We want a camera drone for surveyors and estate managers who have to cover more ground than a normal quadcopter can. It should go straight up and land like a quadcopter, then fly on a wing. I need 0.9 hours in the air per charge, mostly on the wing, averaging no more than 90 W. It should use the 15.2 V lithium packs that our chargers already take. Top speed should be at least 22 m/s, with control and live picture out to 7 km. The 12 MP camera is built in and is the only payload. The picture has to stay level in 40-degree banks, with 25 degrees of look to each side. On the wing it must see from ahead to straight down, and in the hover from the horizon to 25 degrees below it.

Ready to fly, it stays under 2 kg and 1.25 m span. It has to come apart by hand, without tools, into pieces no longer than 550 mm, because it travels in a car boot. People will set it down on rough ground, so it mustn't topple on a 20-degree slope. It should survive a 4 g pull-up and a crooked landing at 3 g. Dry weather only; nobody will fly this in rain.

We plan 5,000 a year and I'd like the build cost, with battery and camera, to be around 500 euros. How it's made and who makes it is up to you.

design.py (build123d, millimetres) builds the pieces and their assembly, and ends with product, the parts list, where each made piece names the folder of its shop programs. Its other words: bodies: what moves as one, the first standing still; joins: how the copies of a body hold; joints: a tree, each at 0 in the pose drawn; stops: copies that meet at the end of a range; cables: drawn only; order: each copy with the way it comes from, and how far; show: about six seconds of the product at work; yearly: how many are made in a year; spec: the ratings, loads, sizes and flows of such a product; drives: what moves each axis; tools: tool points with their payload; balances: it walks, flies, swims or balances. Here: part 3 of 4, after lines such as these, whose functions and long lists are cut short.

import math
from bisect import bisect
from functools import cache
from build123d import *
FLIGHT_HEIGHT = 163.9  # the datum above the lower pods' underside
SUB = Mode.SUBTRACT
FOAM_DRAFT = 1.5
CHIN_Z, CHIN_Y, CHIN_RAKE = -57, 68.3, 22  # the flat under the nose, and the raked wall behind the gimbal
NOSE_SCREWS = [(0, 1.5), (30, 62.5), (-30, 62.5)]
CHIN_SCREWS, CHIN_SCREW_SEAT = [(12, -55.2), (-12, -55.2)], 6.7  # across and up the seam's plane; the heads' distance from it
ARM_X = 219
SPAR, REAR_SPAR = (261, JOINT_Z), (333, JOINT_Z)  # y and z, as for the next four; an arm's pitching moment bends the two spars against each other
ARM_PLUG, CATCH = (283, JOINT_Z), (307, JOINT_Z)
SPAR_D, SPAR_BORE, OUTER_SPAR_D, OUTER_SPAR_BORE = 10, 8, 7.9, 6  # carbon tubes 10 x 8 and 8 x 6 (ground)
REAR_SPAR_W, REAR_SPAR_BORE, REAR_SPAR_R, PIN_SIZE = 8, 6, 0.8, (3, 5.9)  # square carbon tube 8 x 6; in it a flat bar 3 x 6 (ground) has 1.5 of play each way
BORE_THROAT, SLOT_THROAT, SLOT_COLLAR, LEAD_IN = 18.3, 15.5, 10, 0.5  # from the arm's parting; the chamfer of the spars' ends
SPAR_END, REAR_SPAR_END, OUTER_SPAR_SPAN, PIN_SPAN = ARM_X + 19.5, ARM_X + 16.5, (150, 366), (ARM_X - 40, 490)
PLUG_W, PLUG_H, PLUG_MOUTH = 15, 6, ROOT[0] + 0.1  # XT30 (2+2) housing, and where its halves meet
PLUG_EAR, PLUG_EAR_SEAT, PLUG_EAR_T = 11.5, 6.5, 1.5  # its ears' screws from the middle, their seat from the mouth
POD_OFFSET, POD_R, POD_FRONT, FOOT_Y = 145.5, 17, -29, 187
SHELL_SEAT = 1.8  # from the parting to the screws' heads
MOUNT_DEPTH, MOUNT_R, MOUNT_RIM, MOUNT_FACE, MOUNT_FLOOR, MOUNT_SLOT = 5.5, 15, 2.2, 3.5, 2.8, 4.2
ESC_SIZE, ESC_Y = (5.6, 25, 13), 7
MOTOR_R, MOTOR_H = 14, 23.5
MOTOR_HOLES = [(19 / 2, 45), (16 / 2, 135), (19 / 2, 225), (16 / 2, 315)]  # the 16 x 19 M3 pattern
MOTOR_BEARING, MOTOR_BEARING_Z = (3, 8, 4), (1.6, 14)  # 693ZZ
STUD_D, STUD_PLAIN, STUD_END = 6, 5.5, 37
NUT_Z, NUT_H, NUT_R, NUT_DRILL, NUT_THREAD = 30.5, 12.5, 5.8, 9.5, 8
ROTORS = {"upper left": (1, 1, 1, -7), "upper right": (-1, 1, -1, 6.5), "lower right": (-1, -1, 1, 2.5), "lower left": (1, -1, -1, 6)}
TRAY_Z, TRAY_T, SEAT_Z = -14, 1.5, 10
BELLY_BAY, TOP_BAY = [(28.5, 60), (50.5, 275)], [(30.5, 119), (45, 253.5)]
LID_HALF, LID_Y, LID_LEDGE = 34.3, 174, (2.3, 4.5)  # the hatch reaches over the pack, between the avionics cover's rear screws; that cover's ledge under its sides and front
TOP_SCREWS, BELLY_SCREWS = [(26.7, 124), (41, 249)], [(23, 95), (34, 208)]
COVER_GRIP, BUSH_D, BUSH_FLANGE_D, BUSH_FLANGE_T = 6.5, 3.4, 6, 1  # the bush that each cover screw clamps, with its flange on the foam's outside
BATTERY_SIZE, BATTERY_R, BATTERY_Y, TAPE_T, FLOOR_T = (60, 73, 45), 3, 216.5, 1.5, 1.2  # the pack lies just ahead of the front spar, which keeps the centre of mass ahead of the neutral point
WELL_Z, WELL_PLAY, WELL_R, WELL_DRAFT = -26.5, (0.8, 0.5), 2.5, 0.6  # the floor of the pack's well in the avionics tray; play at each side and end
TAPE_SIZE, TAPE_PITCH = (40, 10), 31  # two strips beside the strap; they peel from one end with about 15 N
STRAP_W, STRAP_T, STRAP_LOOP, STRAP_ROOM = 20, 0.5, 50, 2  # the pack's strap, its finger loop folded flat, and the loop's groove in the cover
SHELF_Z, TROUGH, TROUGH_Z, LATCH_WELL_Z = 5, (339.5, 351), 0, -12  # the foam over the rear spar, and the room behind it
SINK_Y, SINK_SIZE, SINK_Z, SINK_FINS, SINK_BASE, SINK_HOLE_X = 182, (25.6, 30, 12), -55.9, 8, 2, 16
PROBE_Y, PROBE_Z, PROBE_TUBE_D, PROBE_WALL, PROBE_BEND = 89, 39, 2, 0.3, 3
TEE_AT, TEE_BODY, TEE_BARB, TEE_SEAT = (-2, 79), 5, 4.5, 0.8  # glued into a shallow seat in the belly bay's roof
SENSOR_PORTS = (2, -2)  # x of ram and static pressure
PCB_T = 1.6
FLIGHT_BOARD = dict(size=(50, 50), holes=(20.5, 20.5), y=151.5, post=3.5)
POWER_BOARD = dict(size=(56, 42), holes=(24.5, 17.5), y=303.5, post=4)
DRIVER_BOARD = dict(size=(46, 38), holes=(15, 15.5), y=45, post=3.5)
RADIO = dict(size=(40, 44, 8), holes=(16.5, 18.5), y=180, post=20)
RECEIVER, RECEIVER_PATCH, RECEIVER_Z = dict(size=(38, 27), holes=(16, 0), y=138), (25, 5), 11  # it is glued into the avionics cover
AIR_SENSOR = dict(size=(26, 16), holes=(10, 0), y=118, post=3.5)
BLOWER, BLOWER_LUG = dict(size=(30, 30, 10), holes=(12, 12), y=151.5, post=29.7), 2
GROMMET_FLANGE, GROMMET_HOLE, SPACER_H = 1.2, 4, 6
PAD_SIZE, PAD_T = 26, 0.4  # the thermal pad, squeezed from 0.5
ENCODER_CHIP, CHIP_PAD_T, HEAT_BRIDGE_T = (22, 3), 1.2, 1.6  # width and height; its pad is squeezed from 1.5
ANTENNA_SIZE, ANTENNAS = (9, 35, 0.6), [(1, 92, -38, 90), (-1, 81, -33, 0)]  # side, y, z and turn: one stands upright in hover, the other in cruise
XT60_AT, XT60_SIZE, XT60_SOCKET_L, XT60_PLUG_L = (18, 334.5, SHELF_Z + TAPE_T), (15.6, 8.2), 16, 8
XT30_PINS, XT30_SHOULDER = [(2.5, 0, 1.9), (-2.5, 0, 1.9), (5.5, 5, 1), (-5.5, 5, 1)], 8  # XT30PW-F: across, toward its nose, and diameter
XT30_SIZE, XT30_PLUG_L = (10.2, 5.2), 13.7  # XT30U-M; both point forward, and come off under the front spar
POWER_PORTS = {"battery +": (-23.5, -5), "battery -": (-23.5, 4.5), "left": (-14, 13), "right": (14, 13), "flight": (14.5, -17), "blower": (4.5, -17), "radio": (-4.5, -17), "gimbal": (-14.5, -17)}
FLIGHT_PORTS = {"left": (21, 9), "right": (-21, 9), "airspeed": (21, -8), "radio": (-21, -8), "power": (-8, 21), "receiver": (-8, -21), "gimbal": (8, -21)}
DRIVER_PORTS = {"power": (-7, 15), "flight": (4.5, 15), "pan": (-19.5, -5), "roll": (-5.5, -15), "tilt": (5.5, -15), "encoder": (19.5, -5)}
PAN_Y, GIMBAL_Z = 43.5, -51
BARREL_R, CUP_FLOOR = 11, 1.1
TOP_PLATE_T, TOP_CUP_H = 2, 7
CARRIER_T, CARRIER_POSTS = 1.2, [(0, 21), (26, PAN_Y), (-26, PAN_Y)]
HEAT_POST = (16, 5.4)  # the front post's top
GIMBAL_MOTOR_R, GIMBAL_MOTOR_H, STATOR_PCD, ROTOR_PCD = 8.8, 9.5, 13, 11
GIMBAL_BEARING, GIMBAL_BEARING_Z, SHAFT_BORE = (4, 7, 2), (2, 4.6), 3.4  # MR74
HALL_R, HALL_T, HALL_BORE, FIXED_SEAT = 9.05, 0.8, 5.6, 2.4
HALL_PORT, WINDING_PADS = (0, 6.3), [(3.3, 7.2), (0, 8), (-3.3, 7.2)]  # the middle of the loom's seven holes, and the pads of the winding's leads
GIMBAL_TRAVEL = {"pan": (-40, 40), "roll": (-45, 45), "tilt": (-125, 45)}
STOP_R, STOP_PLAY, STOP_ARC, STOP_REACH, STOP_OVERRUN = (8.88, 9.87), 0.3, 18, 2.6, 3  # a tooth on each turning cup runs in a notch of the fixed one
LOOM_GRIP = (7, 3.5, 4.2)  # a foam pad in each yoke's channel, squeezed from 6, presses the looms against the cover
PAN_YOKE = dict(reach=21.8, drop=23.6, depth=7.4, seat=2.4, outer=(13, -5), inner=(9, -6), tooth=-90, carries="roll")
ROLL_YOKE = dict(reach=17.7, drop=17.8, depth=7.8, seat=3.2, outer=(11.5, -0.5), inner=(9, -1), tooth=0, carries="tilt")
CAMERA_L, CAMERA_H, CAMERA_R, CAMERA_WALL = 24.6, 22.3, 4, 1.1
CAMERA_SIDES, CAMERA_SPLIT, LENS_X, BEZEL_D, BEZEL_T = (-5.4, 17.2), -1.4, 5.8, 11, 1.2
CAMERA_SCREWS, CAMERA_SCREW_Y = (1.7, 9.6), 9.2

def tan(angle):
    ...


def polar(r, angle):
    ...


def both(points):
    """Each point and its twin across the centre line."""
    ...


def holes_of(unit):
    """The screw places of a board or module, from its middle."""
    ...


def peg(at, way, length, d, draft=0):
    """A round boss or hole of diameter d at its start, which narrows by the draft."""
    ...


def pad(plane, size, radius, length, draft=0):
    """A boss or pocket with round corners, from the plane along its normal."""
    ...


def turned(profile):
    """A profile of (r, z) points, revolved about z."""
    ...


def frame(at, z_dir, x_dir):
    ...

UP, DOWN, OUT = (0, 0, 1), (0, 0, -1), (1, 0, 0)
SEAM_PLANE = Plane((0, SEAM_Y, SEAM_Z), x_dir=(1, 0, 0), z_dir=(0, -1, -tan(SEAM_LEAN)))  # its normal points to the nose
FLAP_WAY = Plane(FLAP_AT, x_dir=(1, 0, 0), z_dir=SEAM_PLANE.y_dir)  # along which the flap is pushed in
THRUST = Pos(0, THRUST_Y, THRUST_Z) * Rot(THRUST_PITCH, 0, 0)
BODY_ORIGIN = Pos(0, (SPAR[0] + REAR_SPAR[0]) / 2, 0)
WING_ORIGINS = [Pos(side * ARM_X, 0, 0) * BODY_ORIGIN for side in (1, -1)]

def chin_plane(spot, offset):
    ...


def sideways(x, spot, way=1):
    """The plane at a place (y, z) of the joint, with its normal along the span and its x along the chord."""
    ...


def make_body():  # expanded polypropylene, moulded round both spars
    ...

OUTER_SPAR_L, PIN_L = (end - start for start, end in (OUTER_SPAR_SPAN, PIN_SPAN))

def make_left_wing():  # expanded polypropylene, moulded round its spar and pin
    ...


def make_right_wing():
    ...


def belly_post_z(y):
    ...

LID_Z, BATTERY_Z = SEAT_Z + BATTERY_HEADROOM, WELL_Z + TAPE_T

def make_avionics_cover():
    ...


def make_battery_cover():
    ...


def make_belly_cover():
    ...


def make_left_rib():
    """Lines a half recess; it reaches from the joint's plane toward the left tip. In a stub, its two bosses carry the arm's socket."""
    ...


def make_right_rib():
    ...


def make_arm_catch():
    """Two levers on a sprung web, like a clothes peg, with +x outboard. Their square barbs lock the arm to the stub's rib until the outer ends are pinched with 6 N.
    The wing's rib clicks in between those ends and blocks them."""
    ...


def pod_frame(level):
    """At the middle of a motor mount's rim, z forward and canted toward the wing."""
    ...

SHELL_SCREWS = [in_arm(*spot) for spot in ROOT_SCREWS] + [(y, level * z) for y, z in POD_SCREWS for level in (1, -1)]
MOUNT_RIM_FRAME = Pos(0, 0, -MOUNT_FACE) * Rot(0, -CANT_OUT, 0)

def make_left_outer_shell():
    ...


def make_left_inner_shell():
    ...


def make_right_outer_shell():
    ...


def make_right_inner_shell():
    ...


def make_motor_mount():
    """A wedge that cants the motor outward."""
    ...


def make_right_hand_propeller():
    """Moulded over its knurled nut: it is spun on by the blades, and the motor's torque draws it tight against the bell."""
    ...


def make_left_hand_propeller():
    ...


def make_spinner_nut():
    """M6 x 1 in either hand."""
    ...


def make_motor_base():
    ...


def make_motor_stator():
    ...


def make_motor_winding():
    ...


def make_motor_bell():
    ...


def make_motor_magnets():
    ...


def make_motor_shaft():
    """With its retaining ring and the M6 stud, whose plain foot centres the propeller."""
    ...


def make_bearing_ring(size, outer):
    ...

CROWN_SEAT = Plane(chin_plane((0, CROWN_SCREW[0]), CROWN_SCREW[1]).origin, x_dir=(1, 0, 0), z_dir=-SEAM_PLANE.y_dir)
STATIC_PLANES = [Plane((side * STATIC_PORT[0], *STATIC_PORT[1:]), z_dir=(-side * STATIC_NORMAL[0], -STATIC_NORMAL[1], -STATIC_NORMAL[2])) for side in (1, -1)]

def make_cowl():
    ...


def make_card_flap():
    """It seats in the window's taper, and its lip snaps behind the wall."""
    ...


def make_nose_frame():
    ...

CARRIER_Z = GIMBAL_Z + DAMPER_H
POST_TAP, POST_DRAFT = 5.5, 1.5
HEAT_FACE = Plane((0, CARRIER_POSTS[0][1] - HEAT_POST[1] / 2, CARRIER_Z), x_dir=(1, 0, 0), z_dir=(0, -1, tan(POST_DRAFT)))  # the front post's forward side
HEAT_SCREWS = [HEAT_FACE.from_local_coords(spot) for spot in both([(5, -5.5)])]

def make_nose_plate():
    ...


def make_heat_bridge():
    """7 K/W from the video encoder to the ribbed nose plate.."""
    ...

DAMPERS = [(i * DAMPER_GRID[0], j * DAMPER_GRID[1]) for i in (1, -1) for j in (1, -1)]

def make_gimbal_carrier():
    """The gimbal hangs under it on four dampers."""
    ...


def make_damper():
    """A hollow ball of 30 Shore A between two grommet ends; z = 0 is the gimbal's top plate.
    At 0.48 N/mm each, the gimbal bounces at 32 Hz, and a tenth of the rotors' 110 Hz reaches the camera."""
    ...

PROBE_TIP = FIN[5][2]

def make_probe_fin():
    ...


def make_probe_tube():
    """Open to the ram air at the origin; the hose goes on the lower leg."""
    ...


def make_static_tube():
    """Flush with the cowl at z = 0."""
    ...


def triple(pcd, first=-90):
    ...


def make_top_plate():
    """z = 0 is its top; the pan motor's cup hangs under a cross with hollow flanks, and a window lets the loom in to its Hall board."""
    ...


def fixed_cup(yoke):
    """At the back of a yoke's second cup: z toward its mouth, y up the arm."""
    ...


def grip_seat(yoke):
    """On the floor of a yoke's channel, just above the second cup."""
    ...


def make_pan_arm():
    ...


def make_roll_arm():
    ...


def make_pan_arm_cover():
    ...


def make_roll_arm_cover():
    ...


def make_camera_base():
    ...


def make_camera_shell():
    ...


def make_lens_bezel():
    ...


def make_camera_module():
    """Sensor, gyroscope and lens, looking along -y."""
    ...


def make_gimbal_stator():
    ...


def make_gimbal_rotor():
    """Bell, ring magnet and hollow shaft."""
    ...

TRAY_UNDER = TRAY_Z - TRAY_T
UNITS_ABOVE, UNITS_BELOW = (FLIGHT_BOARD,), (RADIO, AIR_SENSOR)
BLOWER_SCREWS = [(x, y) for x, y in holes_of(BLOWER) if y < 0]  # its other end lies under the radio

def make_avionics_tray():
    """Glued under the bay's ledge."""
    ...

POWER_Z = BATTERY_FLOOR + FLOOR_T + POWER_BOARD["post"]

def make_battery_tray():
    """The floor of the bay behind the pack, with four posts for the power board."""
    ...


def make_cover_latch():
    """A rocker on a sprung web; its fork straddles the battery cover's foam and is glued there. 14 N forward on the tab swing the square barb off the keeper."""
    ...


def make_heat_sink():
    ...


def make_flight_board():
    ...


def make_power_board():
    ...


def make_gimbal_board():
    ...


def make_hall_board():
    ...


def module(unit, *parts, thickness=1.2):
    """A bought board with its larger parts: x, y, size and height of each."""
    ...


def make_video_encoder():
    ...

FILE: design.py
def make_satellite_receiver():
    return module(RECEIVER, (0, 0, (RECEIVER_PATCH[0],) * 2, RECEIVER_PATCH[1]))


def make_air_sensor():
    with BuildPart() as sensor:
        add(module(AIR_SENSOR, (0, 0, (12.4, 10), 7)))
        add([peg((x, -5, 5), (0, -1, 0), 6, 2.4) for x in SENSOR_PORTS])
    return sensor.part


TEE_WAYS = [OUT, (-1, 0, 0), (0, 1, 0)]


def make_hose_tee():
    with BuildPart() as tee:
        Box(TEE_BODY, TEE_BODY, TEE_BODY)
        add([peg((0, 0, 0), way, TEE_BODY / 2 + TEE_BARB, 2.4) for way in TEE_WAYS])
        add([peg((-TEE_BODY - TEE_BARB, 0, 0), OUT, 2 * (TEE_BODY + TEE_BARB), 1.4), peg((0, 0, 0), TEE_WAYS[2], TEE_BODY + TEE_BARB, 1.2)], mode=SUB)
    return tee.part


def make_blower():
    """Its inlet is in the face at z = 0, which lies on the posts; it blows along +y."""
    side, _, height = BLOWER["size"]
    with BuildPart() as blower:
        add(pad(Plane.XY, (side, side), 2, height))
        add(peg((0, 0, 0), UP, height - 1, 19), mode=SUB)
        add(pad(Plane((0, 0, height / 2), (1, 0, 0), (0, 1, 0)), (side - 8, height - 2), 0, side), mode=SUB)
        add(peg((0, 0, 1), UP, height - 2, 11))
        with PolarLocations(8.5, 17), Locations((0, 0, height / 2 + 0.5)):
            Box(6.5, 0.6, height - 3, rotation=(0, 0, 25))
        for x, y in holes_of(BLOWER):
            add([peg((x, y, 0), UP, height, 2.2), peg((x, y, BLOWER_LUG), UP, height, 4.4)], mode=SUB)
    return blower.part


def make_radio():
    """Video transmitter in its can; z = 0 is the side on the posts."""
    with BuildPart() as radio:
        add(module(RADIO, (0, 0, (26, 42), RADIO["size"][2] - 1.2), (0, 0, (39, 30), RADIO["size"][2] - 1.2)))
        add([peg((x, y, RADIO["size"][2]), DOWN, 5, 2) for x, y in both([(SINK_HOLE_X, SINK_Y - RADIO["y"])])], mode=SUB)
    return radio.part


def make_block(size, radius=0):
    """A plain bought body, standing on z = 0."""
    with BuildPart() as block:
        Box(*size, align=(Align.CENTER, Align.CENTER, Align.MIN))
        if radius:
            fillet(block.edges(), radius)
    return block.part


def make_tube(d, bore, length, lead_in=0.3):
    return turned([(bore / 2, 0), (d / 2 - lead_in, 0), (d / 2, lead_in), (d / 2, length), (bore / 2, length)])


def make_battery_strap():
    """Cinched round the pack, z = 0 at its underside. The loop is sewn on at one edge, so that a finger in it peels the pack off its tape."""
    width, _, height = BATTERY_SIZE
    t, root, gap = STRAP_T, width / 2 - 4, 0.2
    with BuildPart() as strap:
        with BuildSketch(Plane.XZ):
            with Locations((0, height / 2)):
                RectangleRounded(width + 2 * t, height + 2 * t, BATTERY_R + t)
                RectangleRounded(width, height, BATTERY_R, mode=SUB)
            with Locations((root - STRAP_LOOP / 2, height + 2 * t + 1.5 * gap)):
                SlotOverall(STRAP_LOOP, 2 * t + gap)
                SlotOverall(STRAP_LOOP - 2 * t, gap, mode=SUB)
            with Locations((root - 5, height + t)):
                Rectangle(8, 2 * t + gap, align=(Align.CENTER, Align.MIN))
        extrude(amount=STRAP_W / 2, both=True)
    return strap.part


def make_centre_spar():
    r, bore, length = SPAR_D / 2, SPAR_BORE / 2, 2 * SPAR_END
    end = [(bore, LEAD_IN), (bore + LEAD_IN / 2, 0), (r - LEAD_IN, 0), (r, 2 * LEAD_IN)]
    return turned(end + [(x, length - z) for x, z in end[::-1]])


def make_rear_spar():
    with BuildPart() as spar:
        add(pad(Plane.XY, (REAR_SPAR_W, REAR_SPAR_W), REAR_SPAR_R, 2 * REAR_SPAR_END))
        chamfer(spar.edges().filter_by(Plane.XY), LEAD_IN)
        add(pad(Plane.XY, (REAR_SPAR_BORE, REAR_SPAR_BORE), 0, 2 * REAR_SPAR_END), mode=SUB)
    return spar.part


def make_wing_pin():
    with BuildPart() as pin:
        add(pad(Plane.XY, PIN_SIZE, 0, PIN_L))
        chamfer(pin.faces().sort_by(Axis.Z)[0].edges(), 2 * LEAD_IN)
    return pin.part


def make_grommet():
    top, r = 2 * GROMMET_FLANGE + PCB_T, GROMMET_HOLE / 2
    return turned([(1.05, 0), (3, 0), (3, GROMMET_FLANGE), (r, GROMMET_FLANGE), (r, top - GROMMET_FLANGE), (3, top - GROMMET_FLANGE), (3, top), (1.05, top)])


def make_cover_bush():
    """It stands on its post at z = 0; the flange lies under the screw's head."""
    under = COVER_GRIP - BUSH_FLANGE_T
    return turned([(1.15, 0), (BUSH_D / 2, 0), (BUSH_D / 2, under), (BUSH_FLANGE_D / 2, under), (BUSH_FLANGE_D / 2, COVER_GRIP), (1.15, COVER_GRIP)])


def plug_ears(z):
    with BuildPart() as ears:
        with BuildSketch(Plane.XY.offset(z)):
            SlotOverall(2 * PLUG_EAR + 5, PLUG_H - 0.6)
            with Locations(both([(PLUG_EAR, 0)])):
                Circle(1.1, mode=SUB)
        extrude(amount=PLUG_EAR_T)
    return ears.part


def make_plug(size, length, ears=False):
    """The half of a connector with the keyed nose, which points along +z from z = 0."""
    with BuildPart() as plug:
        add(pad(Plane.XY, size, 0.6, -length))
        add(pad(Plane.XY, (size[0] - 2.2, size[1] - 2.2), 1.2, 6))
        chamfer(plug.faces().sort_by(Axis.Z)[-1].edges(), 0.5)
        if ears:
            add(plug_ears(-PLUG_EAR_SEAT - PLUG_EAR_T))
    return plug.part


def make_socket(size, length, ears=False):
    """The half with the mouth at z = 0."""
    with BuildPart() as socket:
        add(pad(Plane.XY, size, 0.6, length))
        if ears:
            add(plug_ears(PLUG_EAR_SEAT))
        add(pad(Plane.XY, (size[0] - 2.1, size[1] - 2.1), 1.2, 6.2), mode=SUB)
    return socket.part


def make_board_socket():
    """Its shoulder is at z = 0, and the board on its +y side."""
    half = XT30_SIZE[1] / 2
    with BuildPart() as socket:
        add(make_plug(XT30_SIZE, 4))
        add(pad(Plane((0, half - 1, -2)), (13, 2), 0, -2))
        for x, out, d in XT30_PINS:
            add(peg((x, half + PCB_T + 0.4, out - XT30_SHOULDER), (0, -1, 0), PCB_T + 0.4 + (1 if out else half), d - 0.1))
        add([peg((x, 0, -XT30_SHOULDER - 1.2), UP, XT30_SHOULDER - 2, 2.4) for x, out, _ in XT30_PINS if not out])
    return socket.part


def make_screw(d, length, head_d, head_h, point=False):
    """Pan head with a cross recess; with a point it forms its own thread."""
    tip = [(0.1 * d, -length), (d / 2, 0.8 * d - length)] if point else [(0.38 * d, -length), (d / 2, 0.12 * d - length)]
    with BuildPart() as screw:
        add(turned([(0, -length), *tip, (d / 2, 0), (head_d / 2, 0), (head_d / 2, head_h * 0.45), (head_d * 0.32, head_h), (0, head_h)]))
        with Locations((0, 0, head_h)), PolarLocations(0, 2, 0, 180):
            Box(head_d * 0.5, head_d * 0.13, head_h, mode=SUB)
    return screw.part


def make_tapping_screw(d, length):
    return make_screw(d, length, 1.9 * d, 0.83 * d, point=True)


# ---------------------------------------------------------------- places
SIDES = (1, -1)
ARMS = [Pos(side * ARM_X, 0, 0) * THRUST for side in SIDES]
MOTORS = [ARMS[side < 0] * pod_frame(level) * Rot(0, 0, 90 - 90 * side) * MOUNT_RIM_FRAME.inverse() for side, level, _, _ in ROTORS.values()]
BELLS = [motor * Rot(0, 0, angle) for motor, (*_, angle) in zip(MOTORS, ROTORS.values())]
HANDED = {hand: [bell for bell, rotor in zip(BELLS, ROTORS.values()) if rotor[2] == hand] for hand in (1, -1)}
ESCS = [ARMS[side < 0] * Pos(0, ESC_Y, level * POD_OFFSET - ESC_SIZE[2] / 2) for side, level, _, _ in ROTORS.values()]
ARM_PLUGS = [sideways(side * (ARM_X - PLUG_MOUTH), ARM_PLUG, -side).location for side in SIDES]
BATTERY = Pos(0, BATTERY_Y, BATTERY_Z)
XT60 = frame(Vector(XT60_AT) + (0, 0, XT60_SIZE[1] / 2), OUT, (0, 1, 0))
CHARGING_SOCKET = frame((-26, sum(TROUGH) / 2, TROUGH_Z + 4.3), OUT, UP)
PROBE_TUBE, TEE = Pos(0, PROBE_TIP, PROBE_Z), Pos(*TEE_AT, TRAY_Z + TEE_SEAT - TEE_BODY / 2)

TOP_PLATE = Pos(0, PAN_Y, GIMBAL_Z)
STACK = HALL_T + GIMBAL_MOTOR_H
PAN_ARM = TOP_PLATE * Pos(0, 0, -TOP_PLATE_T - STACK - PAN_YOKE["seat"])
ROLL_CUP = PAN_ARM * fixed_cup(PAN_YOKE)
ROLL_ARM = frame((ROLL_CUP * Pos(0, 0, FIXED_SEAT + STACK + ROLL_YOKE["seat"])).position, (0, 1, 0), DOWN)
TILT_CUP = ROLL_ARM * fixed_cup(ROLL_YOKE)
CAMERA = Pos(ROLL_ARM.position - (0, ROLL_YOKE["drop"], 0))
HALLS = [TOP_PLATE * Pos(0, 0, -TOP_PLATE_T) * Rot(0, 180, 0), ROLL_CUP * Pos(0, 0, FIXED_SEAT), TILT_CUP * Pos(0, 0, FIXED_SEAT)]
STATORS = [hall * Pos(0, 0, HALL_T) for hall in HALLS]
GIMBAL_ROTORS = [STATORS[0], ROLL_ARM * Pos(0, 0, ROLL_YOKE["seat"] + GIMBAL_MOTOR_H) * Rot(0, 180, 0), STATORS[2]]
FLIP = Rot(0, 180, 0)
DRIVER_Z = CARRIER_Z + CARRIER_T + DRIVER_BOARD["post"]
ENCODER_Z = DRIVER_Z + PCB_T + SPACER_H
CHIP_TOP = ENCODER_Z + 1.2 + ENCODER_CHIP[1]


def on_tray(unit, rise=0):
    """The place of a board on its posts, with z away from its tray."""
    if unit is POWER_BOARD:
        return Pos(0, unit["y"], POWER_Z + rise) * Rot(0, 0, 180)
    if unit in UNITS_ABOVE:
        return Pos(0, unit["y"], TRAY_Z + unit["post"] + rise)
    return Pos(0, unit["y"], TRAY_UNDER - unit["post"] - rise) * FLIP


BOARD_SOCKETS = [on_tray(POWER_BOARD) * frame((x, y + XT30_SHOULDER, PCB_T + XT30_SIZE[1] / 2), (0, 1, 0), OUT) for x, y in (POWER_PORTS["left"], POWER_PORTS["right"])]


def on_bay_wall(side, y, z, turn):
    """A place on a side wall of the belly bay, with z into the bay."""
    (w0, y0), (w1, y1) = BELLY_BAY
    spread = (w1 - w0) / (y1 - y0)
    lean = tan(FOAM_DRAFT) * math.hypot(1, spread)
    return frame((side * (w0 + (y - y0) * spread + (TRAY_Z - z) * lean), y, z), (-side, spread, -lean), (side * spread, 1, 0)) * Rot(0, 0, turn)


def at_holes(unit, place):
    return [place * Pos(x, y, 0) for x, y in holes_of(unit)]


def headed(at, way):
    """The place of a screw whose head stands on a point and looks that way."""
    return Plane(at, z_dir=way).location


if __name__ == "__main__":
    AIR = Pos(0, 0, FLIGHT_HEIGHT)
    left_rib, right_rib = make_left_rib(), make_right_rib()
    catch, mount, nut, shaft, damper, grommet, hall = make_arm_catch(), make_motor_mount(), make_spinner_nut(), make_motor_shaft(), make_damper(), make_grommet(), make_hall_board()
    base, stator, winding, bell, magnets = make_motor_base(), make_motor_stator(), make_motor_winding(), make_motor_bell(), make_motor_magnets()
    small_stator, small_rotor, left_hand_propeller = make_gimbal_stator(), make_gimbal_rotor(), make_left_hand_propeller()
    outer_ring, inner_ring, small_outer_ring, small_inner_ring = (make_bearing_ring(size, outer) for size in (MOTOR_BEARING, GIMBAL_BEARING) for outer in (True, False))
    outer_spar, pin = make_tube(OUTER_SPAR_D, OUTER_SPAR_BORE, OUTER_SPAR_L, LEAD_IN), make_wing_pin()
    plug, socket = make_plug((PLUG_W, PLUG_H), 9, ears=True), make_socket((PLUG_W, PLUG_H), 12, ears=True)
    grip, tape, static_tube = make_block(LOOM_GRIP), make_block((*TAPE_SIZE, TAPE_T)), make_static_tube()
    board_socket, board_plug = make_board_socket(), make_socket(XT30_SIZE, XT30_PLUG_L)
    esc, antenna, spacer, bush = make_block(ESC_SIZE, 0.5), make_block(ANTENNA_SIZE), make_tube(4, 2.2, SPACER_H), make_cover_bush()
    shell_screw, cover_screw, board_screw = make_tapping_screw(2.2, 6.5), make_tapping_screw(2.2, 13), make_tapping_screw(2, 6)
    flight_screw, stack_screw, camera_screw = make_tapping_screw(2, 8), make_tapping_screw(2, 13), make_tapping_screw(1.4, 4)
    m3, m2, m1_6 = make_screw(3, 6, 5.6, 2.4), make_screw(2, 6, 4, 1.6), make_screw(1.6, 4, 3.2, 1.3)
    assembly = Compound(children=[
        AIR * BODY_ORIGIN * make_body(),  # Body-1
        AIR * sideways(-SPAR_END, SPAR).location * make_centre_spar(),  # Centre spar-1
        AIR * sideways(-REAR_SPAR_END, REAR_SPAR).location * make_rear_spar(),  # Rear spar-1
        AIR * WING_ORIGINS[0] * make_left_wing(),  # Left wing-1
        AIR * WING_ORIGINS[1] * make_right_wing(),  # Right wing-1
        *[AIR * sideways(side * OUTER_SPAR_SPAN[0], SPAR, side).location * outer_spar for side in SIDES],  # Wing spar
        *[AIR * sideways(side * PIN_SPAN[0], REAR_SPAR, side).location * pin for side in SIDES],  # Wing pin
        *[AIR * Pos(side * ARM_X, 0, 0) * left_rib for side in SIDES],  # Left rib
        *[AIR * Pos(side * ARM_X, 0, 0) * right_rib for side in SIDES],  # Right rib
        *[AIR * place * socket for place in ARM_PLUGS],  # Arm socket
        *[AIR * place * Pos(x, y, PLUG_EAR_SEAT + PLUG_EAR_T) * board_screw for place in ARM_PLUGS for x, y in both([(PLUG_EAR, 0)])],  # Socket screw
        AIR * make_avionics_cover(),  # Avionics cover-1
        AIR * make_belly_cover(),  # Belly cover-1
        *[AIR * Pos(x, y, SEAT_Z) * bush for x, y in both(TOP_SCREWS)],  # Cover bush
        *[AIR * Pos(x, y, belly_post_z(y)) * FLIP * bush for x, y in both(BELLY_SCREWS)],  # Cover bush
        *[AIR * Pos(x, y, SEAT_Z + COVER_GRIP) * cover_screw for x, y in both(TOP_SCREWS)],  # Cover screw
        *[AIR * Pos(x, y, belly_post_z(y) - COVER_GRIP) * FLIP * cover_screw for x, y in both(BELLY_SCREWS)],  # Cover screw
        AIR * make_battery_cover(),  # Battery cover-1
        AIR * make_cover_latch(),  # Cover latch-1
        AIR * make_battery_tray(),  # Battery tray-1
        *[AIR * Pos(0, BATTERY_Y + way * TAPE_PITCH / 2, WELL_Z) * tape for way in SIDES],  # Battery tape
        AIR * BATTERY * make_block(BATTERY_SIZE, BATTERY_R),  # Battery-1
        AIR * BATTERY * make_battery_strap(),  # Battery strap-1
        AIR * Pos(XT60_AT[0] + XT60_SOCKET_L / 2, REAR_SPAR[0], SHELF_Z) * make_block((14, 10, TAPE_T)),  # Plug tape-1
        AIR * XT60 * make_socket(XT60_SIZE, XT60_SOCKET_L),  # Main socket-1
        AIR * XT60 * make_plug(XT60_SIZE, XT60_PLUG_L),  # Main plug-1
        AIR * CHARGING_SOCKET * make_tube(8.6, 5.5, 16),  # Charging socket-1
        AIR * make_probe_fin(),  # Probe fin-1
        AIR * PROBE_TUBE * make_probe_tube(),  # Probe tube-1
        *[AIR * port.location * static_tube for port in STATIC_PLANES],  # Static tube
        AIR * TEE * make_hose_tee(),  # Hose tee-1

        AIR * make_avionics_tray(),  # Avionics tray-1
        AIR * on_tray(FLIGHT_BOARD, GROMMET_FLANGE) * make_flight_board(),  # Flight board-1
        *[AIR * place * grommet for place in at_holes(FLIGHT_BOARD, on_tray(FLIGHT_BOARD))],  # Grommet
        *[AIR * place * flight_screw for place in at_holes(FLIGHT_BOARD, on_tray(FLIGHT_BOARD, 2 * GROMMET_FLANGE + PCB_T))],  # Flight board screw
        AIR * on_tray(POWER_BOARD) * make_power_board(),  # Power board-1
        *[AIR * place * board_socket for place in BOARD_SOCKETS],  # Board socket
        *[AIR * place * board_plug for place in BOARD_SOCKETS],  # Board plug
        AIR * Pos(0, RECEIVER["y"], RECEIVER_Z) * make_satellite_receiver(),  # Satellite receiver-1
        AIR * on_tray(AIR_SENSOR) * make_air_sensor(),  # Airspeed sensor-1
        AIR * on_tray(RADIO) * make_radio(),  # Radio-1
        *[AIR * place * board_screw for unit, t in ((POWER_BOARD, PCB_T), (AIR_SENSOR, 1.2), (RADIO, 1.2)) for place in at_holes(unit, on_tray(unit, t))],  # Board screw
        AIR * Pos(0, SINK_Y, SINK_Z + SINK_SIZE[2]) * make_block((PAD_SIZE, PAD_SIZE, PAD_T)),  # Thermal pad-1
        AIR * Pos(0, SINK_Y, SINK_Z) * make_heat_sink(),  # Heat sink-1
        *[AIR * Pos(x, y, SINK_Z + SINK_SIZE[2] - SINK_BASE) * FLIP * m2 for x, y in both([(SINK_HOLE_X, SINK_Y)])],  # Sink screw
        AIR * on_tray(BLOWER) * make_blower(),  # Blower-1
        *[AIR * on_tray(BLOWER, BLOWER_LUG) * Pos(x, y, 0) * board_screw for x, y in BLOWER_SCREWS],  # Blower screw
        *[AIR * on_bay_wall(*place) * antenna for place in ANTENNAS],  # Antenna

        AIR * ARMS[0] * make_left_outer_shell(),  # Left outer shell-1
        AIR * ARMS[0] * make_left_inner_shell(),  # Left inner shell-1
        AIR * ARMS[1] * make_right_outer_shell(),  # Right outer shell-1
        AIR * ARMS[1] * make_right_inner_shell(),  # Right inner shell-1
        *[AIR * arm * headed((-side * SHELL_SEAT, *spot), (-side, 0, 0)) * shell_screw for arm, side in zip(ARMS, SIDES) for spot in SHELL_SCREWS],  # Shell screw
        *[AIR * Pos(side * ARM_X, *CATCH) * Rot(0, 0, 90 - 90 * side) * catch for side in SIDES],  # Arm catch
        *[AIR * place * plug for place in ARM_PLUGS],  # Arm plug
        *[AIR * place * FLIP * Pos(x, y, PLUG_EAR_SEAT + PLUG_EAR_T) * board_screw for place in ARM_PLUGS for x, y in both([(PLUG_EAR, 0)])],  # Plug screw
        *[AIR * place * esc for place in ESCS],  # Speed controller
        *[AIR * motor * mount for motor in MOTORS],  # Motor mount
        *[AIR * motor * Pos(*polar(*hole), -MOUNT_FLOOR) * FLIP * m3 for motor in MOTORS for hole in MOTOR_HOLES],  # Motor screw
        *[AIR * motor * base for motor in MOTORS],  # Motor base
        *[AIR * motor * stator for motor in MOTORS],  # Motor stator
        *[AIR * motor * winding for motor in MOTORS],  # Motor winding
        *[AIR * motor * Pos(0, 0, z) * outer_ring for motor in MOTORS for z in MOTOR_BEARING_Z],  # Motor bearing outer
        *[AIR * motor * Pos(0, 0, z) * inner_ring for motor in MOTORS for z in MOTOR_BEARING_Z],  # Motor bearing inner
        *[AIR * place * bell for place in BELLS],  # Motor bell
        *[AIR * place * magnets for place in BELLS],  # Motor magnets
        *[AIR * place * shaft for place in HANDED[1]],  # Right hand shaft
        *[AIR * place * shaft for place in HANDED[-1]],  # Left hand shaft
        *[AIR * place * Pos(0, 0, MOTOR_H) * make_right_hand_propeller() for place in HANDED[1]],  # Right hand propeller
        *[AIR * place * Pos(0, 0, MOTOR_H) * left_hand_propeller for place in HANDED[-1]],  # Left hand propeller
        *[AIR * place * Pos(0, 0, NUT_Z) * nut for place in HANDED[1]],  # Right hand nut
        *[AIR * place * Pos(0, 0, NUT_Z) * nut for place in HANDED[-1]],  # Left hand nut

        AIR * make_nose_frame(),  # Nose frame-1
        AIR * make_cowl(),  # Cowl-1
        *[AIR * seat.location * shell_screw for seat in (*(chin_plane(spot, CHIN_SCREW_SEAT) for spot in CHIN_SCREWS), CROWN_SEAT)],  # Cowl screw
        AIR * make_card_flap(),  # Card flap-1
        AIR * make_nose_plate(),  # Nose plate-1
        *[AIR * Pos(x, y, CHIN_Z) * FLIP * board_screw for x, y in NOSE_SCREWS],  # Plate screw
        AIR * Pos(0, PAN_Y, CARRIER_Z) * make_gimbal_carrier(),  # Gimbal carrier-1
        *[AIR * Pos(x, y, CARRIER_Z + CARRIER_T) * m2 for x, y in CARRIER_POSTS],  # Carrier screw
        AIR * Pos(0, DRIVER_BOARD["y"], DRIVER_Z) * make_gimbal_board(),  # Gimbal board-1
        *[AIR * place * spacer for place in at_holes(DRIVER_BOARD, Pos(0, DRIVER_BOARD["y"], DRIVER_Z + PCB_T))],  # Spacer
        AIR * Pos(0, DRIVER_BOARD["y"], ENCODER_Z) * make_video_encoder(),  # Video encoder-1
        *[AIR * place * stack_screw for place in at_holes(DRIVER_BOARD, Pos(0, DRIVER_BOARD["y"], ENCODER_Z + 1.2))],  # Stack screw
        AIR * Pos(0, DRIVER_BOARD["y"], CHIP_TOP) * make_block((20, 20, CHIP_PAD_T)),  # Encoder pad-1
        AIR * make_heat_bridge(),  # Heat bridge-1
        *[AIR * headed(at + HEAT_FACE.z_dir * HEAT_BRIDGE_T, HEAT_FACE.z_dir) * m2 for at in HEAT_SCREWS],  # Bridge screw
        *[AIR * TOP_PLATE * Pos(x, y, 0) * damper for x, y in DAMPERS],  # Damper
        AIR * TOP_PLATE * make_top_plate(),  # Top plate-1
        AIR * PAN_ARM * make_pan_arm(),  # Pan arm-1
        AIR * PAN_ARM * make_pan_arm_cover(),  # Pan arm cover-1
        AIR * ROLL_ARM * make_roll_arm(),  # Roll arm-1
        AIR * ROLL_ARM * make_roll_arm_cover(),  # Roll arm cover-1
        *[AIR * place * grip_seat(yoke) * grip for place, yoke in ((PAN_ARM, PAN_YOKE), (ROLL_ARM, ROLL_YOKE))],  # Loom grip
        *[AIR * place * hall for place in HALLS],  # Hall board
        *[AIR * place * small_stator for place in STATORS],  # Gimbal stator
        *[AIR * place * small_rotor for place in GIMBAL_ROTORS],  # Gimbal rotor
        *[AIR * place * Pos(0, 0, z) * small_outer_ring for place in STATORS for z in GIMBAL_BEARING_Z],  # Gimbal bearing outer
        *[AIR * place * Pos(0, 0, z) * small_inner_ring for place in STATORS for z in GIMBAL_BEARING_Z],  # Gimbal bearing inner
        *[AIR * place * Pos(x, y, -1.6) * FLIP * m1_6 for place in HALLS for x, y in triple(STATOR_PCD)],  # Stator screw
        *[AIR * place * Pos(x, y, GIMBAL_MOTOR_H + 2) * m1_6 for place in GIMBAL_ROTORS for x, y in triple(ROTOR_PCD)],  # Rotor screw
        AIR * CAMERA * make_camera_base(),  # Camera base-1

        AIR * CAMERA * make_camera_module(),  # Camera module-1
        AIR * CAMERA * make_camera_shell(),  # Camera shell-1
        AIR * CAMERA * headed((LENS_X, BEZEL_T - CAMERA_L / 2 + 0.05, 0), (0, -1, 0)) * make_lens_bezel(),  # Lens bezel-1
        *[AIR * CAMERA * headed((x, CAMERA_SCREW_Y, level * (CAMERA_H / 2 - (x - 1.3 - CAMERA_SPLIT) * tan(0.6))), (0, 0, level)) * camera_screw for level in SIDES for x in CAMERA_SCREWS],  # Camera screw
    ])


# ---------------------------------------------------------------- product
def point(place, *local):
    """A point of a place, in the product's frame."""
    return list((Pos(0, 0, FLIGHT_HEIGHT) * place * Pos(*(local or (0, 0, 0)))).position)


def heading(place, *local):
    return list((place * Pos(*(local or UP))).position - place.position)


def copies(name, *numbers):
    return [f"{name}-{n}" for n in numbers]


def run_of(name, index, each):
    """The copies of a piece that belong to the unit of that index."""
    return copies(name, *range(index * each + 1, (index + 1) * each + 1))


def put(what, way=None, travel=30):
    what = [what] if isinstance(what, str) else what
    return {"put": what} if way is None else {"put": what, "from": list(way), "travel": travel}


def group(name, *steps):
    return {"group": name, "steps": list(steps)}


def made(name, material, finish, **more):
    return {name: {"folder": name.lower().replace(" ", "_"), "material": material, "finish": finish, **more}}


def bought(name, what, finish, material, grams, **more):
    return {name: {"bought": what, "finish": finish, "material": material, "grams": grams, **more}}


def thread(d, pitch, spot, z0, z1, male=False, **more):
    return {"male": male, "d": d, "pitch": pitch, "from": [*spot, z0], "to": [*spot, z1], **more}


FOAM, ARM_GREY, COWL_GREY, BLACK = "#9c9d9c plastic", "#5c5d5d plastic", "#48494a plastic", "#262627 plastic"
MOTOR = "outrunner motor 2212, 980 rpm/V, 17.4 V 15 A"
GIMBAL_MOTOR = "hollow-shaft gimbal motor 1403 with a 3.4 bore, 9 V 0.6 A"
PACK = "LiPo HV battery 4S 15.2 V 5500 mAh with protection board and thermistor"
NYLON, BLEND = "PA6-GF30", "PC-ABS"

pieces = {}
for name in ("Body", "Left wing", "Right wing", "Avionics cover", "Belly cover", "Battery cover"):
    pieces |= made(name, "foam", FOAM)  # expanded polypropylene of about 40 g/l
for name in ("Left outer shell", "Left inner shell", "Right outer shell", "Right inner shell"):
    pieces |= made(name, BLEND, ARM_GREY)  # tough, lighter than nylon behind the centre of mass, and it doesn't swell
for name in ("Motor mount", "Top plate", "Pan arm", "Pan arm cover", "Roll arm", "Roll arm cover", "Right hand propeller", "Left hand propeller"):
    pieces |= made(name, NYLON, "#343435 plastic" if "propeller" in name else BLACK)
for name in ("Nose frame", "Gimbal carrier", "Avionics tray", "Battery tray", "Camera base", "Camera shell"):
    pieces |= made(name, BLEND, BLACK)
for name in ("Flight board", "Power board", "Gimbal board", "Hall board"):
    pieces |= made(name, "FR4", "green plastic")
for name, size in {"Shell screw": "TAPPING 2.2x6.5", "Cowl screw": "TAPPING 2.2x6.5", "Cover screw": "TAPPING 2.2x13", "Board screw": "TAPPING 2x6", "Plate screw": "TAPPING 2x6",
                   "Socket screw": "TAPPING 2x6", "Plug screw": "TAPPING 2x6", "Blower screw": "TAPPING 2x6", "Bridge screw": "ISO7045 M2x6",
                   "Flight board screw": "TAPPING 2x8", "Stack screw": "TAPPING 2x13", "Camera screw": "TAPPING 1.4x4", "Motor screw": "ISO7045 M3x6",
                   "Sink screw": "ISO7045 M2x6", "Carrier screw": "ISO7045 M2x6", "Stator screw": "ISO7045 M1.6x4", "Rotor screw": "ISO7045 M1.6x4"}.items():
    pieces[name] = {"bought": size, "finish": "blackened steel"}  # the machine screws go in with thread locker
pieces |= {
    **made("Left rib", BLEND, "#555656 plastic"), **made("Right rib", BLEND, "#555656 plastic"),
    **made("Cowl", BLEND, COWL_GREY), **made("Card flap", "silicone", "#48494a rubber"), **made("Probe fin", BLEND, "#77787a plastic"),
    **made("Probe tube", "stainless steel 304", "stainless steel"), **made("Static tube", "stainless steel 304", "stainless steel"),
    **made("Arm catch", "acetal (POM)", BLACK), **made("Cover latch", "PC", "#b5b5b5 plastic"), **made("Damper", "silicone", "black rubber"),
    **made("Nose plate", "aluminium A380", "#2a2a2b paint", threads=[thread(2, 0.4, spot, CARRIER_Z, CARRIER_Z - POST_TAP) for spot in CARRIER_POSTS]
           + [{"male": False, "d": 2, "pitch": 0.4, "from": list(at), "to": list(at - HEAT_FACE.z_dir * HEAT_POST[1])} for at in HEAT_SCREWS]),
    **made("Heat bridge", "aluminium 6063-T6", "aluminium"),
    **made("Heat sink", "aluminium 6063-T6", "black anodised aluminium"), **made("Lens bezel", "aluminium 6061-T6", "aluminium"),
    **made("Right hand nut", "aluminium 6061-T6", "aluminium", threads=[thread(STUD_D, 1, (0, 0), 0, NUT_THREAD)]),
    **made("Left hand nut", "aluminium 6061-T6", "black anodised aluminium", threads=[thread(STUD_D, 1, (0, 0), 0, NUT_THREAD, left=True)]),
    **bought("Centre spar", "carbon fibre tube 10 x 8 x 477", "black plastic", "carbon fibre", 21),
    **bought("Rear spar", "square carbon fibre tube 8 x 8 x 471, wall 1", "black plastic", "carbon fibre", 20),
    **bought("Wing spar", "carbon fibre tube 8 x 6 x 216, ground", "black plastic", "carbon fibre", 7),
    **bought("Wing pin", "carbon fibre flat bar 6 x 3 x 311, ground", "black plastic", "carbon fibre", 8.4),
    **bought("Motor base", MOTOR, "aluminium", "aluminium 6061-T6", 5, threads=[thread(3, 0.5, polar(*hole), 0, 3.4) for hole in MOTOR_HOLES]),
    **bought("Motor stator", MOTOR, "blackened steel", "electrical steel M270-35A", 15),
    **bought("Motor winding", MOTOR, "#3a2013 paint", "copper", 10),
    **bought("Motor bell", MOTOR, "aluminium", "aluminium 6061-T6", 8),
    **bought("Motor magnets", MOTOR, "nickel", "neodymium", 11),
    **bought("Right hand shaft", MOTOR, "stainless steel", "stainless steel 420", 4.5, threads=[thread(STUD_D, 1, (0, 0), STUD_END, MOTOR_H + STUD_PLAIN, male=True)]),
    **bought("Left hand shaft", MOTOR, "stainless steel", "stainless steel 420", 4.5, threads=[thread(STUD_D, 1, (0, 0), STUD_END, MOTOR_H + STUD_PLAIN, male=True, left=True)]),
    **bought("Motor bearing outer", MOTOR, "steel", "bearing steel 100Cr6", 0.6), **bought("Motor bearing inner", MOTOR, "steel", "bearing steel 100Cr6", 0.2),
    **bought("Gimbal stator", GIMBAL_MOTOR, "copper", "aluminium 6061-T6", 3.2, threads=[thread(1.6, 0.35, spot, 0, 2) for spot in triple(STATOR_PCD)]),
    **bought("Gimbal rotor", GIMBAL_MOTOR, "blackened steel", "aluminium 6061-T6", 4, threads=[thread(1.6, 0.35, spot, GIMBAL_MOTOR_H, GIMBAL_MOTOR_H - 2.3) for spot in triple(ROTOR_PCD)]),
    **bought("Gimbal bearing outer", GIMBAL_MOTOR, "steel", "bearing steel 100Cr6", 0.15), **bought("Gimbal bearing inner", GIMBAL_MOTOR, "steel", "bearing steel 100Cr6", 0.07),
    **bought("Speed controller", "brushless speed controller 4S 30 A with current sensor and adjustable current limit", "blue plastic", "FR4", 7),
    **bought("Arm plug", "XT30 (2+2) panel plug, 30 A peak", "yellow plastic", "PA6", 2.3), **bought("Arm socket", "XT30 (2+2) panel socket, 30 A peak", "yellow plastic", "PA6", 2.8),
    **bought("Board socket", "XT30PW-F socket, 30 A peak", "yellow plastic", "PA6", 1.5), **bought("Board plug", "XT30U-M plug, 30 A peak", "yellow plastic", "PA6", 1),
    **bought("Blower", "radial fan 30 x 30 x 10, 5 V 0.6 W", "black plastic", "PBT-GF30", 8), **bought("Hose tee", "barbed tee for 2 mm hose", "white plastic", "PA6", 0.2),
    **bought("Main plug", "XT60 plug, 60 A", "yellow plastic", "PA6", 3.5), **bought("Main socket", "XT60 socket, 60 A", "yellow plastic", "PA6", 3.5),
    **bought("Charging socket", "in-line DC socket 5.5 x 2.1, 3 A", "black plastic", "PVC", 3),
    **bought("Battery", PACK, "#2c3440 plastic", "lithium polymer", 450),
    **bought("Battery tape", "self-adhesive hook-and-loop tape 40 x 10", "black fabric", "fabric", 0.4),
    **bought("Battery strap", "webbing cinch strap 20 x 250 with finger loop", "#b03028 fabric", "fabric", 2.5),
    **bought("Plug tape", "self-adhesive hook-and-loop tape 14 x 10", "black fabric", "fabric", 0.1),
    **bought("Radio", "video and control transceiver 9 V 5 W, 8 km", "aluminium", "aluminium 6061-T6", 30,
             threads=[thread(2, 0.4, spot, RADIO["size"][2], RADIO["size"][2] - 5) for spot in both([(SINK_HOLE_X, SINK_Y - RADIO["y"])])]),
    **bought("Thermal pad", "thermal pad 26 x 26 x 0.5", "grey rubber", "silicone", 0.8), **bought("Encoder pad", "thermal pad 20 x 20 x 1.5", "grey rubber", "silicone", 1.2),
    **bought("Antenna", "self-adhesive flexible dipole antenna 2.4 GHz", "black plastic", "PET", 0.8),
    **bought("Satellite receiver", "GNSS receiver with patch antenna and compass, 5 V 50 mA", "#c9a98a plastic", "FR4", 14),
    **bought("Airspeed sensor", "differential pressure sensor MS4525DO on its board, 5 V 3 mA", "black plastic", "FR4", 3.5),
    **bought("Video encoder", "4K video encoder with microSD slot, 5 V 2 W", "#1d2b45 plastic", "FR4", 11),
    **bought("Camera module", "camera module 12 MP 1/2.3 inch f/2.8 with gyroscope, 0.5 W", "black plastic", "PC", 6),
    **bought("Grommet", "silicone vibration grommet M2 for a 4 mm hole", "blue rubber", "silicone", 0.1),
    **bought("Cover bush", "nylon flanged bush 2.3 x 3.4 x 6.5, flange 6 x 1", "black plastic", "PA6", 0.1),
    **bought("Loom grip", "self-adhesive foam pad 7 x 3.5 x 6", "black rubber", "foam", 0.02),
    **bought("Spacer", "nylon spacer 4 x 2.2 x 6", "white plastic", "PA6", 0.06),
}

bodies, joints, drives, stops = {"airframe": []}, [], [], []
SPARS = ["Centre spar-1", "Rear spar-1"]
joins = [*[["Body-1", spar, "overmould"] for spar in SPARS], ["Cover latch-1", "Battery cover-1", "glue"], ["Cover latch-1", "Battery tray-1", "snap"],
         *[[f"{name}-1", "Body-1", "glue"] for name in ("Avionics tray", "Battery tray", "Nose frame", "Probe fin")],
         ["Probe tube-1", "Probe fin-1", "glue"], *[[tube, "Cowl-1", "glue"] for tube in copies("Static tube", 1, 2)], ["Hose tee-1", "Body-1", "glue"],
         *[[f"Board socket-{n}", piece, join] for n in (1, 2) for piece, join in (("Power board-1", "solder"), (f"Board plug-{n}", "press"))],  # sprung contacts hold the plugs
         ["Card flap-1", "Cowl-1", "snap"], ["Battery strap-1", "Battery-1", "tie"], ["Plug tape-1", "Body-1", "glue"],
         *[[tape, piece, "glue"] for tape in copies("Battery tape", 1, 2) for piece in ("Avionics tray-1", "Battery-1")], ["Plug tape-1", "Main socket-1", "glue"],  # pack and socket peel off between hooks and loops
         ["Main plug-1", "Main socket-1", "press"],  # sprung contacts hold them; the pair lies in the open behind the pack, and lifts out on its leads to be pulled apart by hand
         *[[antenna, "Body-1", "glue"] for antenna in copies("Antenna", 1, 2)], ["Satellite receiver-1", "Avionics cover-1", "glue"],
         ["Pan arm cover-1", "Pan arm-1", "glue"], ["Roll arm cover-1", "Roll arm-1", "glue"], ["Loom grip-1", "Pan arm-1", "glue"], ["Loom grip-2", "Roll arm-1", "glue"],
         ["Camera module-1", "Camera base-1", "glue"], ["Lens bezel-1", "Camera shell-1", "glue"],
         ["Thermal pad-1", "Radio-1", "glue"], ["Encoder pad-1", "Video encoder-1", "glue"]]  # the pads are only tacky, and sink and bridge squeeze them
motor_steps, propeller_steps = [], []
for k, (name, (side, level, hand, _)) in enumerate(ROTORS.items()):
    handed, n, axis = "Right hand" if hand > 0 else "Left hand", k // 2 + 1, heading(MOTORS[k])
    fixed = [f"Motor {part}-{k + 1}" for part in ("base", "stator", "winding")] + run_of("Motor bearing outer", k, 2)
    turning = [f"Motor bell-{k + 1}", f"Motor magnets-{k + 1}", f"{handed} shaft-{n}", *run_of("Motor bearing inner", k, 2)]
    bodies[f"{name} rotor"] = turning + [f"{handed} propeller-{n}", f"{handed} nut-{n}"]
    joints.append({"name": name, "type": "hinge", "on": "airframe", "moves": f"{name} rotor", "at": point(MOTORS[k], 0, 0, MOTOR_H / 2), "axis": [hand * v for v in axis]})
    drives.append({"joint": name, "by": [fixed[1], turning[1]], "rated": 0.097, "peak": 0.145, "speed": 66000, "brake": False})
    motor_steps.append(group(f"{name} motor", put(f"Motor mount-{k + 1}"), put(fixed + turning, axis), put(run_of("Motor screw", k, 4), [-v for v in axis], 12)))
    joins.append([f"{handed} propeller-{n}", f"{handed} nut-{n}", "overmould"])
    propeller_steps += [group(f"{name} propeller", put(f"{handed} propeller-{n}"), put(f"{handed} nut-{n}", axis)), put(f"@{name} propeller", axis)]


def gimbal_motor(k):
    """The fixed and the turning copies of a gimbal motor."""
    return [f"Gimbal stator-{k + 1}", *run_of("Gimbal bearing outer", k, 2)], [f"Gimbal rotor-{k + 1}", *run_of("Gimbal bearing inner", k, 2)]


LINKS = {"pan arm": ["Pan arm-1", "Pan arm cover-1", "Loom grip-1"], "roll arm": ["Roll arm-1", "Roll arm cover-1", "Loom grip-2"],
         "camera": ["Camera base-1", "Camera module-1", "Camera shell-1", "Lens bezel-1", *run_of("Camera screw", 0, 4)]}
# The Hall signals repeat every 60 degrees: at power-up each axis turns gently to a stop and counts from there, and then keeps 3 degrees clear of both
GIMBAL_AXES = [("pan", [0, 0, 1], "Top plate-1"), ("roll", [0, 1, 0], "Pan arm-1"), ("tilt", [-1, 0, 0], "Roll arm-1")]
for k, ((link, parts), (name, axis, cup)) in enumerate(zip(LINKS.items(), GIMBAL_AXES)):
    travel = [end + way * STOP_OVERRUN for end, way in zip(GIMBAL_TRAVEL[name], (-1, 1))]
    stops += [{"joint": name, "at": end, "between": [parts[0], cup]} for end in travel]
    carried = [*gimbal_motor(k + 1)[0], f"Hall board-{k + 2}", *run_of("Stator screw", k + 1, 3)] if k < 2 else []
    bodies[link] = parts + gimbal_motor(k)[1] + run_of("Rotor screw", k, 3) + carried
    joints.append({"name": name, "type": "hinge", "on": ["airframe", *LINKS][k], "moves": link, "at": point(STATORS[k], 0, 0, GIMBAL_MOTOR_H / 2), "axis": axis, "range": travel})
    drives.append({"joint": name, "by": [f"Gimbal stator-{k + 1}", f"Gimbal rotor-{k + 1}"], "rated": 0.006, "peak": 0.012, "speed": 100, "brake": False})

rib_steps, wing_steps = [], []
for k, (side, name) in enumerate(zip(SIDES, ("Left", "Right"))):
    n, out, inward = k + 1, (side, 0, 0), (-side, 0, 0)
    wing, inner, outer = f"{name} wing-1", f"{name} inner shell-1", f"{name} outer shell-1"
    wing_rib, stub_rib = (f"Left rib-{n}", f"Right rib-{n}")[::side]
    own = [(i, rotor) for i, (rotor, (s, *_)) in enumerate(ROTORS.items()) if s == side]
    joins += [[wing, f"Wing spar-{n}", "overmould"], [wing, f"Wing pin-{n}", "overmould"], [wing_rib, wing, "glue"], [stub_rib, "Body-1", "glue"],
              *[[stub_rib, spar, "glue"] for spar in SPARS], *[[f"Arm catch-{n}", caught, "snap"] for caught in (stub_rib, wing_rib)],
              *[[f"Speed controller-{i + 1}", inner, "glue"] for i, _ in own]]  # the controllers stick on foam tape
    rib_steps += [group(f"{name} stub rib", put(stub_rib), put(f"Arm socket-{n}", inward), put(run_of("Socket screw", k, 2), inward)), put(f"@{name} stub rib", out, 50)]
    wing_steps += [group(f"{name} arm", put(inner), put(f"Arm plug-{n}", out), put(run_of("Plug screw", k, 2), out), put(f"Arm catch-{n}", out, 50),
                         put([f"Speed controller-{i + 1}" for i, _ in own], out),
                         *[put(f"@{rotor} motor", out, 40) for _, rotor in own], put(outer, out, 40), put(run_of("Shell screw", k, len(SHELL_SCREWS)), inward)),
                   put(f"@{name} arm", out, 60),
                   group(f"{name} outer wing", put(wing), put([f"Wing spar-{n}", f"Wing pin-{n}"], inward, 300), put(wing_rib, inward, 110)), put(f"@{name} outer wing", out, 110)]

AHEAD, AFT, LEFT, RIGHT, NOSEWARD = (0, -1, 0), (0, 1, 0), (1, 0, 0), (-1, 0, 0), SEAM_PLANE.z_dir
order = [
    put("Body-1"), put(SPARS, LEFT, 500), *rib_steps,
    group("probe", put("Probe fin-1"), {"put": ["Probe tube-1"], "path": [[0, 1.6, 0], [0, 0, -35]]}), put("@probe", UP), put("Hose tee-1", DOWN, 70),
    group("power unit", put("Power board-1"), put(copies("Board socket", 1, 2), UP, 10)),
    group("power tray", put("Battery tray-1"), put("@power unit", UP, 45), put(run_of("Board screw", 0, 4), UP, 45)), put("@power tray", UP, 60), put("Plug tape-1", UP, 50),
    group("avionics", put("Avionics tray-1"),
          group("flight controller", put("Flight board-1"), put(run_of("Grommet", 0, 4), UP, 10)), put("@flight controller", UP), put(run_of("Flight board screw", 0, 4), UP),
          put(copies("Battery tape", 1, 2), UP, 40),
          put(["Airspeed sensor-1", "Radio-1"], DOWN, 45), put(copies("Board screw", *range(5, 11)), DOWN, 45),
          put("Thermal pad-1", DOWN), put("Heat sink-1", DOWN), put(copies("Sink screw", 1, 2), DOWN), put("Blower-1", DOWN), put(copies("Blower screw", 1, 2), DOWN)),
    put("@avionics", DOWN, 100), {"put": copies("Board plug", 1, 2), "path": [[0, -9, 0], [0, 0, -40]]},
    put("Main socket-1", UP, 50), put(copies("Antenna", 1, 2), DOWN, 60), put("Nose frame-1", NOSEWARD),
    group("gimbal", put("Top plate-1"), put("Hall board-1", DOWN), put(sum(gimbal_motor(0), []), DOWN), put(run_of("Stator screw", 0, 3), UP),
          put(run_of("Damper", 0, 4), UP), put("Gimbal carrier-1", UP), put("Nose plate-1", DOWN), put(run_of("Carrier screw", 0, 3), UP),
          put("Gimbal board-1", UP), put(run_of("Spacer", 0, 4), UP), put("Video encoder-1", UP), put(run_of("Stack screw", 0, 4), UP),
          put("Encoder pad-1", UP), put("Heat bridge-1", UP, 40), put(copies("Bridge screw", 1, 2), HEAT_FACE.z_dir),
          put("Pan arm-1", DOWN), put("Loom grip-1", AFT, 10), put(run_of("Rotor screw", 0, 3), DOWN, 40),
          put("Hall board-2", AHEAD), put(sum(gimbal_motor(1), []), AHEAD), put(run_of("Stator screw", 1, 3), AFT), put("Pan arm cover-1", AFT, 10),
          put("Roll arm-1", AHEAD), put("Loom grip-2", RIGHT, 10), put(run_of("Rotor screw", 1, 3), AHEAD, 40),
          put("Hall board-3", LEFT), put(sum(gimbal_motor(2), []), LEFT), put(run_of("Stator screw", 2, 3), RIGHT), put("Roll arm cover-1", RIGHT, 10),
          put("Camera base-1", LEFT), put(run_of("Rotor screw", 2, 3), LEFT), put("Camera module-1", LEFT), put("Camera shell-1", LEFT), put("Lens bezel-1", AHEAD, 10),
          put(copies("Camera screw", 3, 4), DOWN, 10), put(copies("Camera screw", 1, 2), UP, 6)),  # the upper two are driven with the camera tilted down
    group("nose", put("Cowl-1"), *[put(f"Static tube-{k + 1}", -port.z_dir, 10) for k, port in enumerate(STATIC_PLANES)]),
    put("@nose", NOSEWARD), put(copies("Cowl screw", 1, 2), NOSEWARD), put("Cowl screw-3", CROWN_SEAT.z_dir, 55), put("Card flap-1", FLAP_WAY.z_dir, 15),
    put("@gimbal", DOWN, 70), put(run_of("Plate screw", 0, 3), DOWN, 50),
    put("Belly cover-1", DOWN, 50), put(run_of("Cover bush", 1, 4), DOWN), put(run_of("Cover screw", 1, 4), DOWN),
    group("top cover", put("Avionics cover-1"), put("Satellite receiver-1", DOWN, 15)), put("@top cover", UP), put(run_of("Cover bush", 0, 4), UP), put(run_of("Cover screw", 0, 4), UP),
    *motor_steps, *wing_steps, *propeller_steps,
    group("pack", put("Battery-1"), put("Battery strap-1", AFT, 50)), put("@pack", UP, 65), {"put": ["Main plug-1"], "path": [[-8, 0, 0], [0, 0, 50]]}, put("Charging socket-1", UP, 50),
    group("hatch", put("Battery cover-1"), put("Cover latch-1", AFT)),
    {"put": ["@hatch"], "turn": {"at": [0, LID_Y, FLIGHT_HEIGHT + 32], "axis": [1, 0, 0], "angle": 25}, "from": [0, 0, 1], "travel": 50},
]


def lead(d, colour, *corners):
    """A cable along straight runs with its corners rounded; a corner is a point, or a body and a point."""
    owners, spots = zip(*(corner if len(tuple(corner)) == 2 else ("airframe", corner) for corner in corners))
    spots = [Vector(spot) + (0, 0, FLIGHT_HEIGHT) for spot in spots]
    runs = [b - a for a, b in zip(spots, spots[1:])]
    needs = [0, *(tan(a.get_angle(b) / 2) + 1e-6 for a, b in zip(runs, runs[1:])), 0]
    through = [(owners[0], spots[0], runs[0])]
    for k in range(1, len(runs)):
        radius = min(3.6 * d, runs[k - 1].length / (needs[k - 1] + needs[k]), runs[k].length / (needs[k] + needs[k + 1]))
        through += [(owners[k], spots[k] + run.normalized() * way * radius * needs[k], run) for run, way in ((runs[k - 1], -1), (runs[k], 1))]
    through.append((owners[-1], spots[-1], runs[-1]))
    through = [now for now, then in zip(through, through[1:]) if (now[1] - then[1]).length > 0.1] + through[-1:]
    return {"d": d, "finish": f"{colour} rubber", "through": [[body, [round(v, 2) for v in at], [round(v, 3) for v in run.normalized()]] for body, at, run in through]}


def spot_on(place, *local):
    return (place * Pos(*local)).position


def power_port(name, rise=0):
    return spot_on(on_tray(POWER_BOARD), *POWER_PORTS[name], PCB_T + rise)


def under_well(name, x):
    """Up out of a socket of the power board, forward over it, and down under the front spar and the pack's well."""
    at = power_port(name, POWER_LOOP)
    return power_port(name), at, (x, POWER_BOARD["y"] - POWER_BOARD["size"][1] / 2, at.Z), (x, BATTERY_REAR, LOW_Z - 0.5)


def flight_port(name, *then):
    """Up out of a socket of the flight board, and across to a place (x, y) over the tray."""
    at = spot_on(on_tray(FLIGHT_BOARD, GROMMET_FLANGE), *FLIGHT_PORTS[name], PCB_T)
    return at, (at.X, at.Y, LOOP_Z), (*then, LOOP_Z)


def driver_port(name, *beyond):
    """Level out of a socket of the gimbal board, by a step (x, y)."""
    at = Vector(*DRIVER_PORTS[name], DRIVER_Z + PCB_T + 1.5) + (0, DRIVER_BOARD["y"], 0)
    return at, at + (*beyond, 0)


def through_yoke(body, place, yoke, x, to_hall=False):
    """Out of a rotor's hollow shaft, down the yoke's channel and under the next stator: to its middle, or to its Hall board's holes."""
    gap, back = (CUP_FLOOR + yoke["seat"]) / 2, yoke["reach"] - (CUP_FLOOR + FIXED_SEAT) / 2
    corners = [(0, gap), (yoke["inner"][0] + 2.5, gap), (back, yoke["inner"][1] - 1.5), (back, to_hall * HALL_PORT[1] - yoke["drop"])]
    return [(body, spot_on(place, x, y, z)) for y, z in corners]


def under_driver(start, turn, x):
    """From a board's front edge round under the gimbal board, and down to the pan motor's shaft."""
    return [start, turn, (turn.X, turn.Y, UNDER_DRIVER), (turn.X, 30, UNDER_DRIVER), (x, PAN_Y - 6, UNDER_DRIVER), (x, PAN_Y, UNDER_DRIVER), (x, PAN_Y, GIMBAL_Z - 6)]


LOOP_Z, POWER_LOOP, LOW_Z, RADIO_Z = 4, 13, -31, TRAY_UNDER - RADIO["post"]
BATTERY_REAR, UNDER_DRIVER, AIR_SENSOR_Z = BATTERY_Y + BATTERY_SIZE[1] / 2, DRIVER_Z - 2.2, TRAY_UNDER - AIR_SENSOR["post"]
ENCODER_TOP, POLE_COLOURS = ENCODER_Z + 1.2, {"+": "red", "-": "black"}
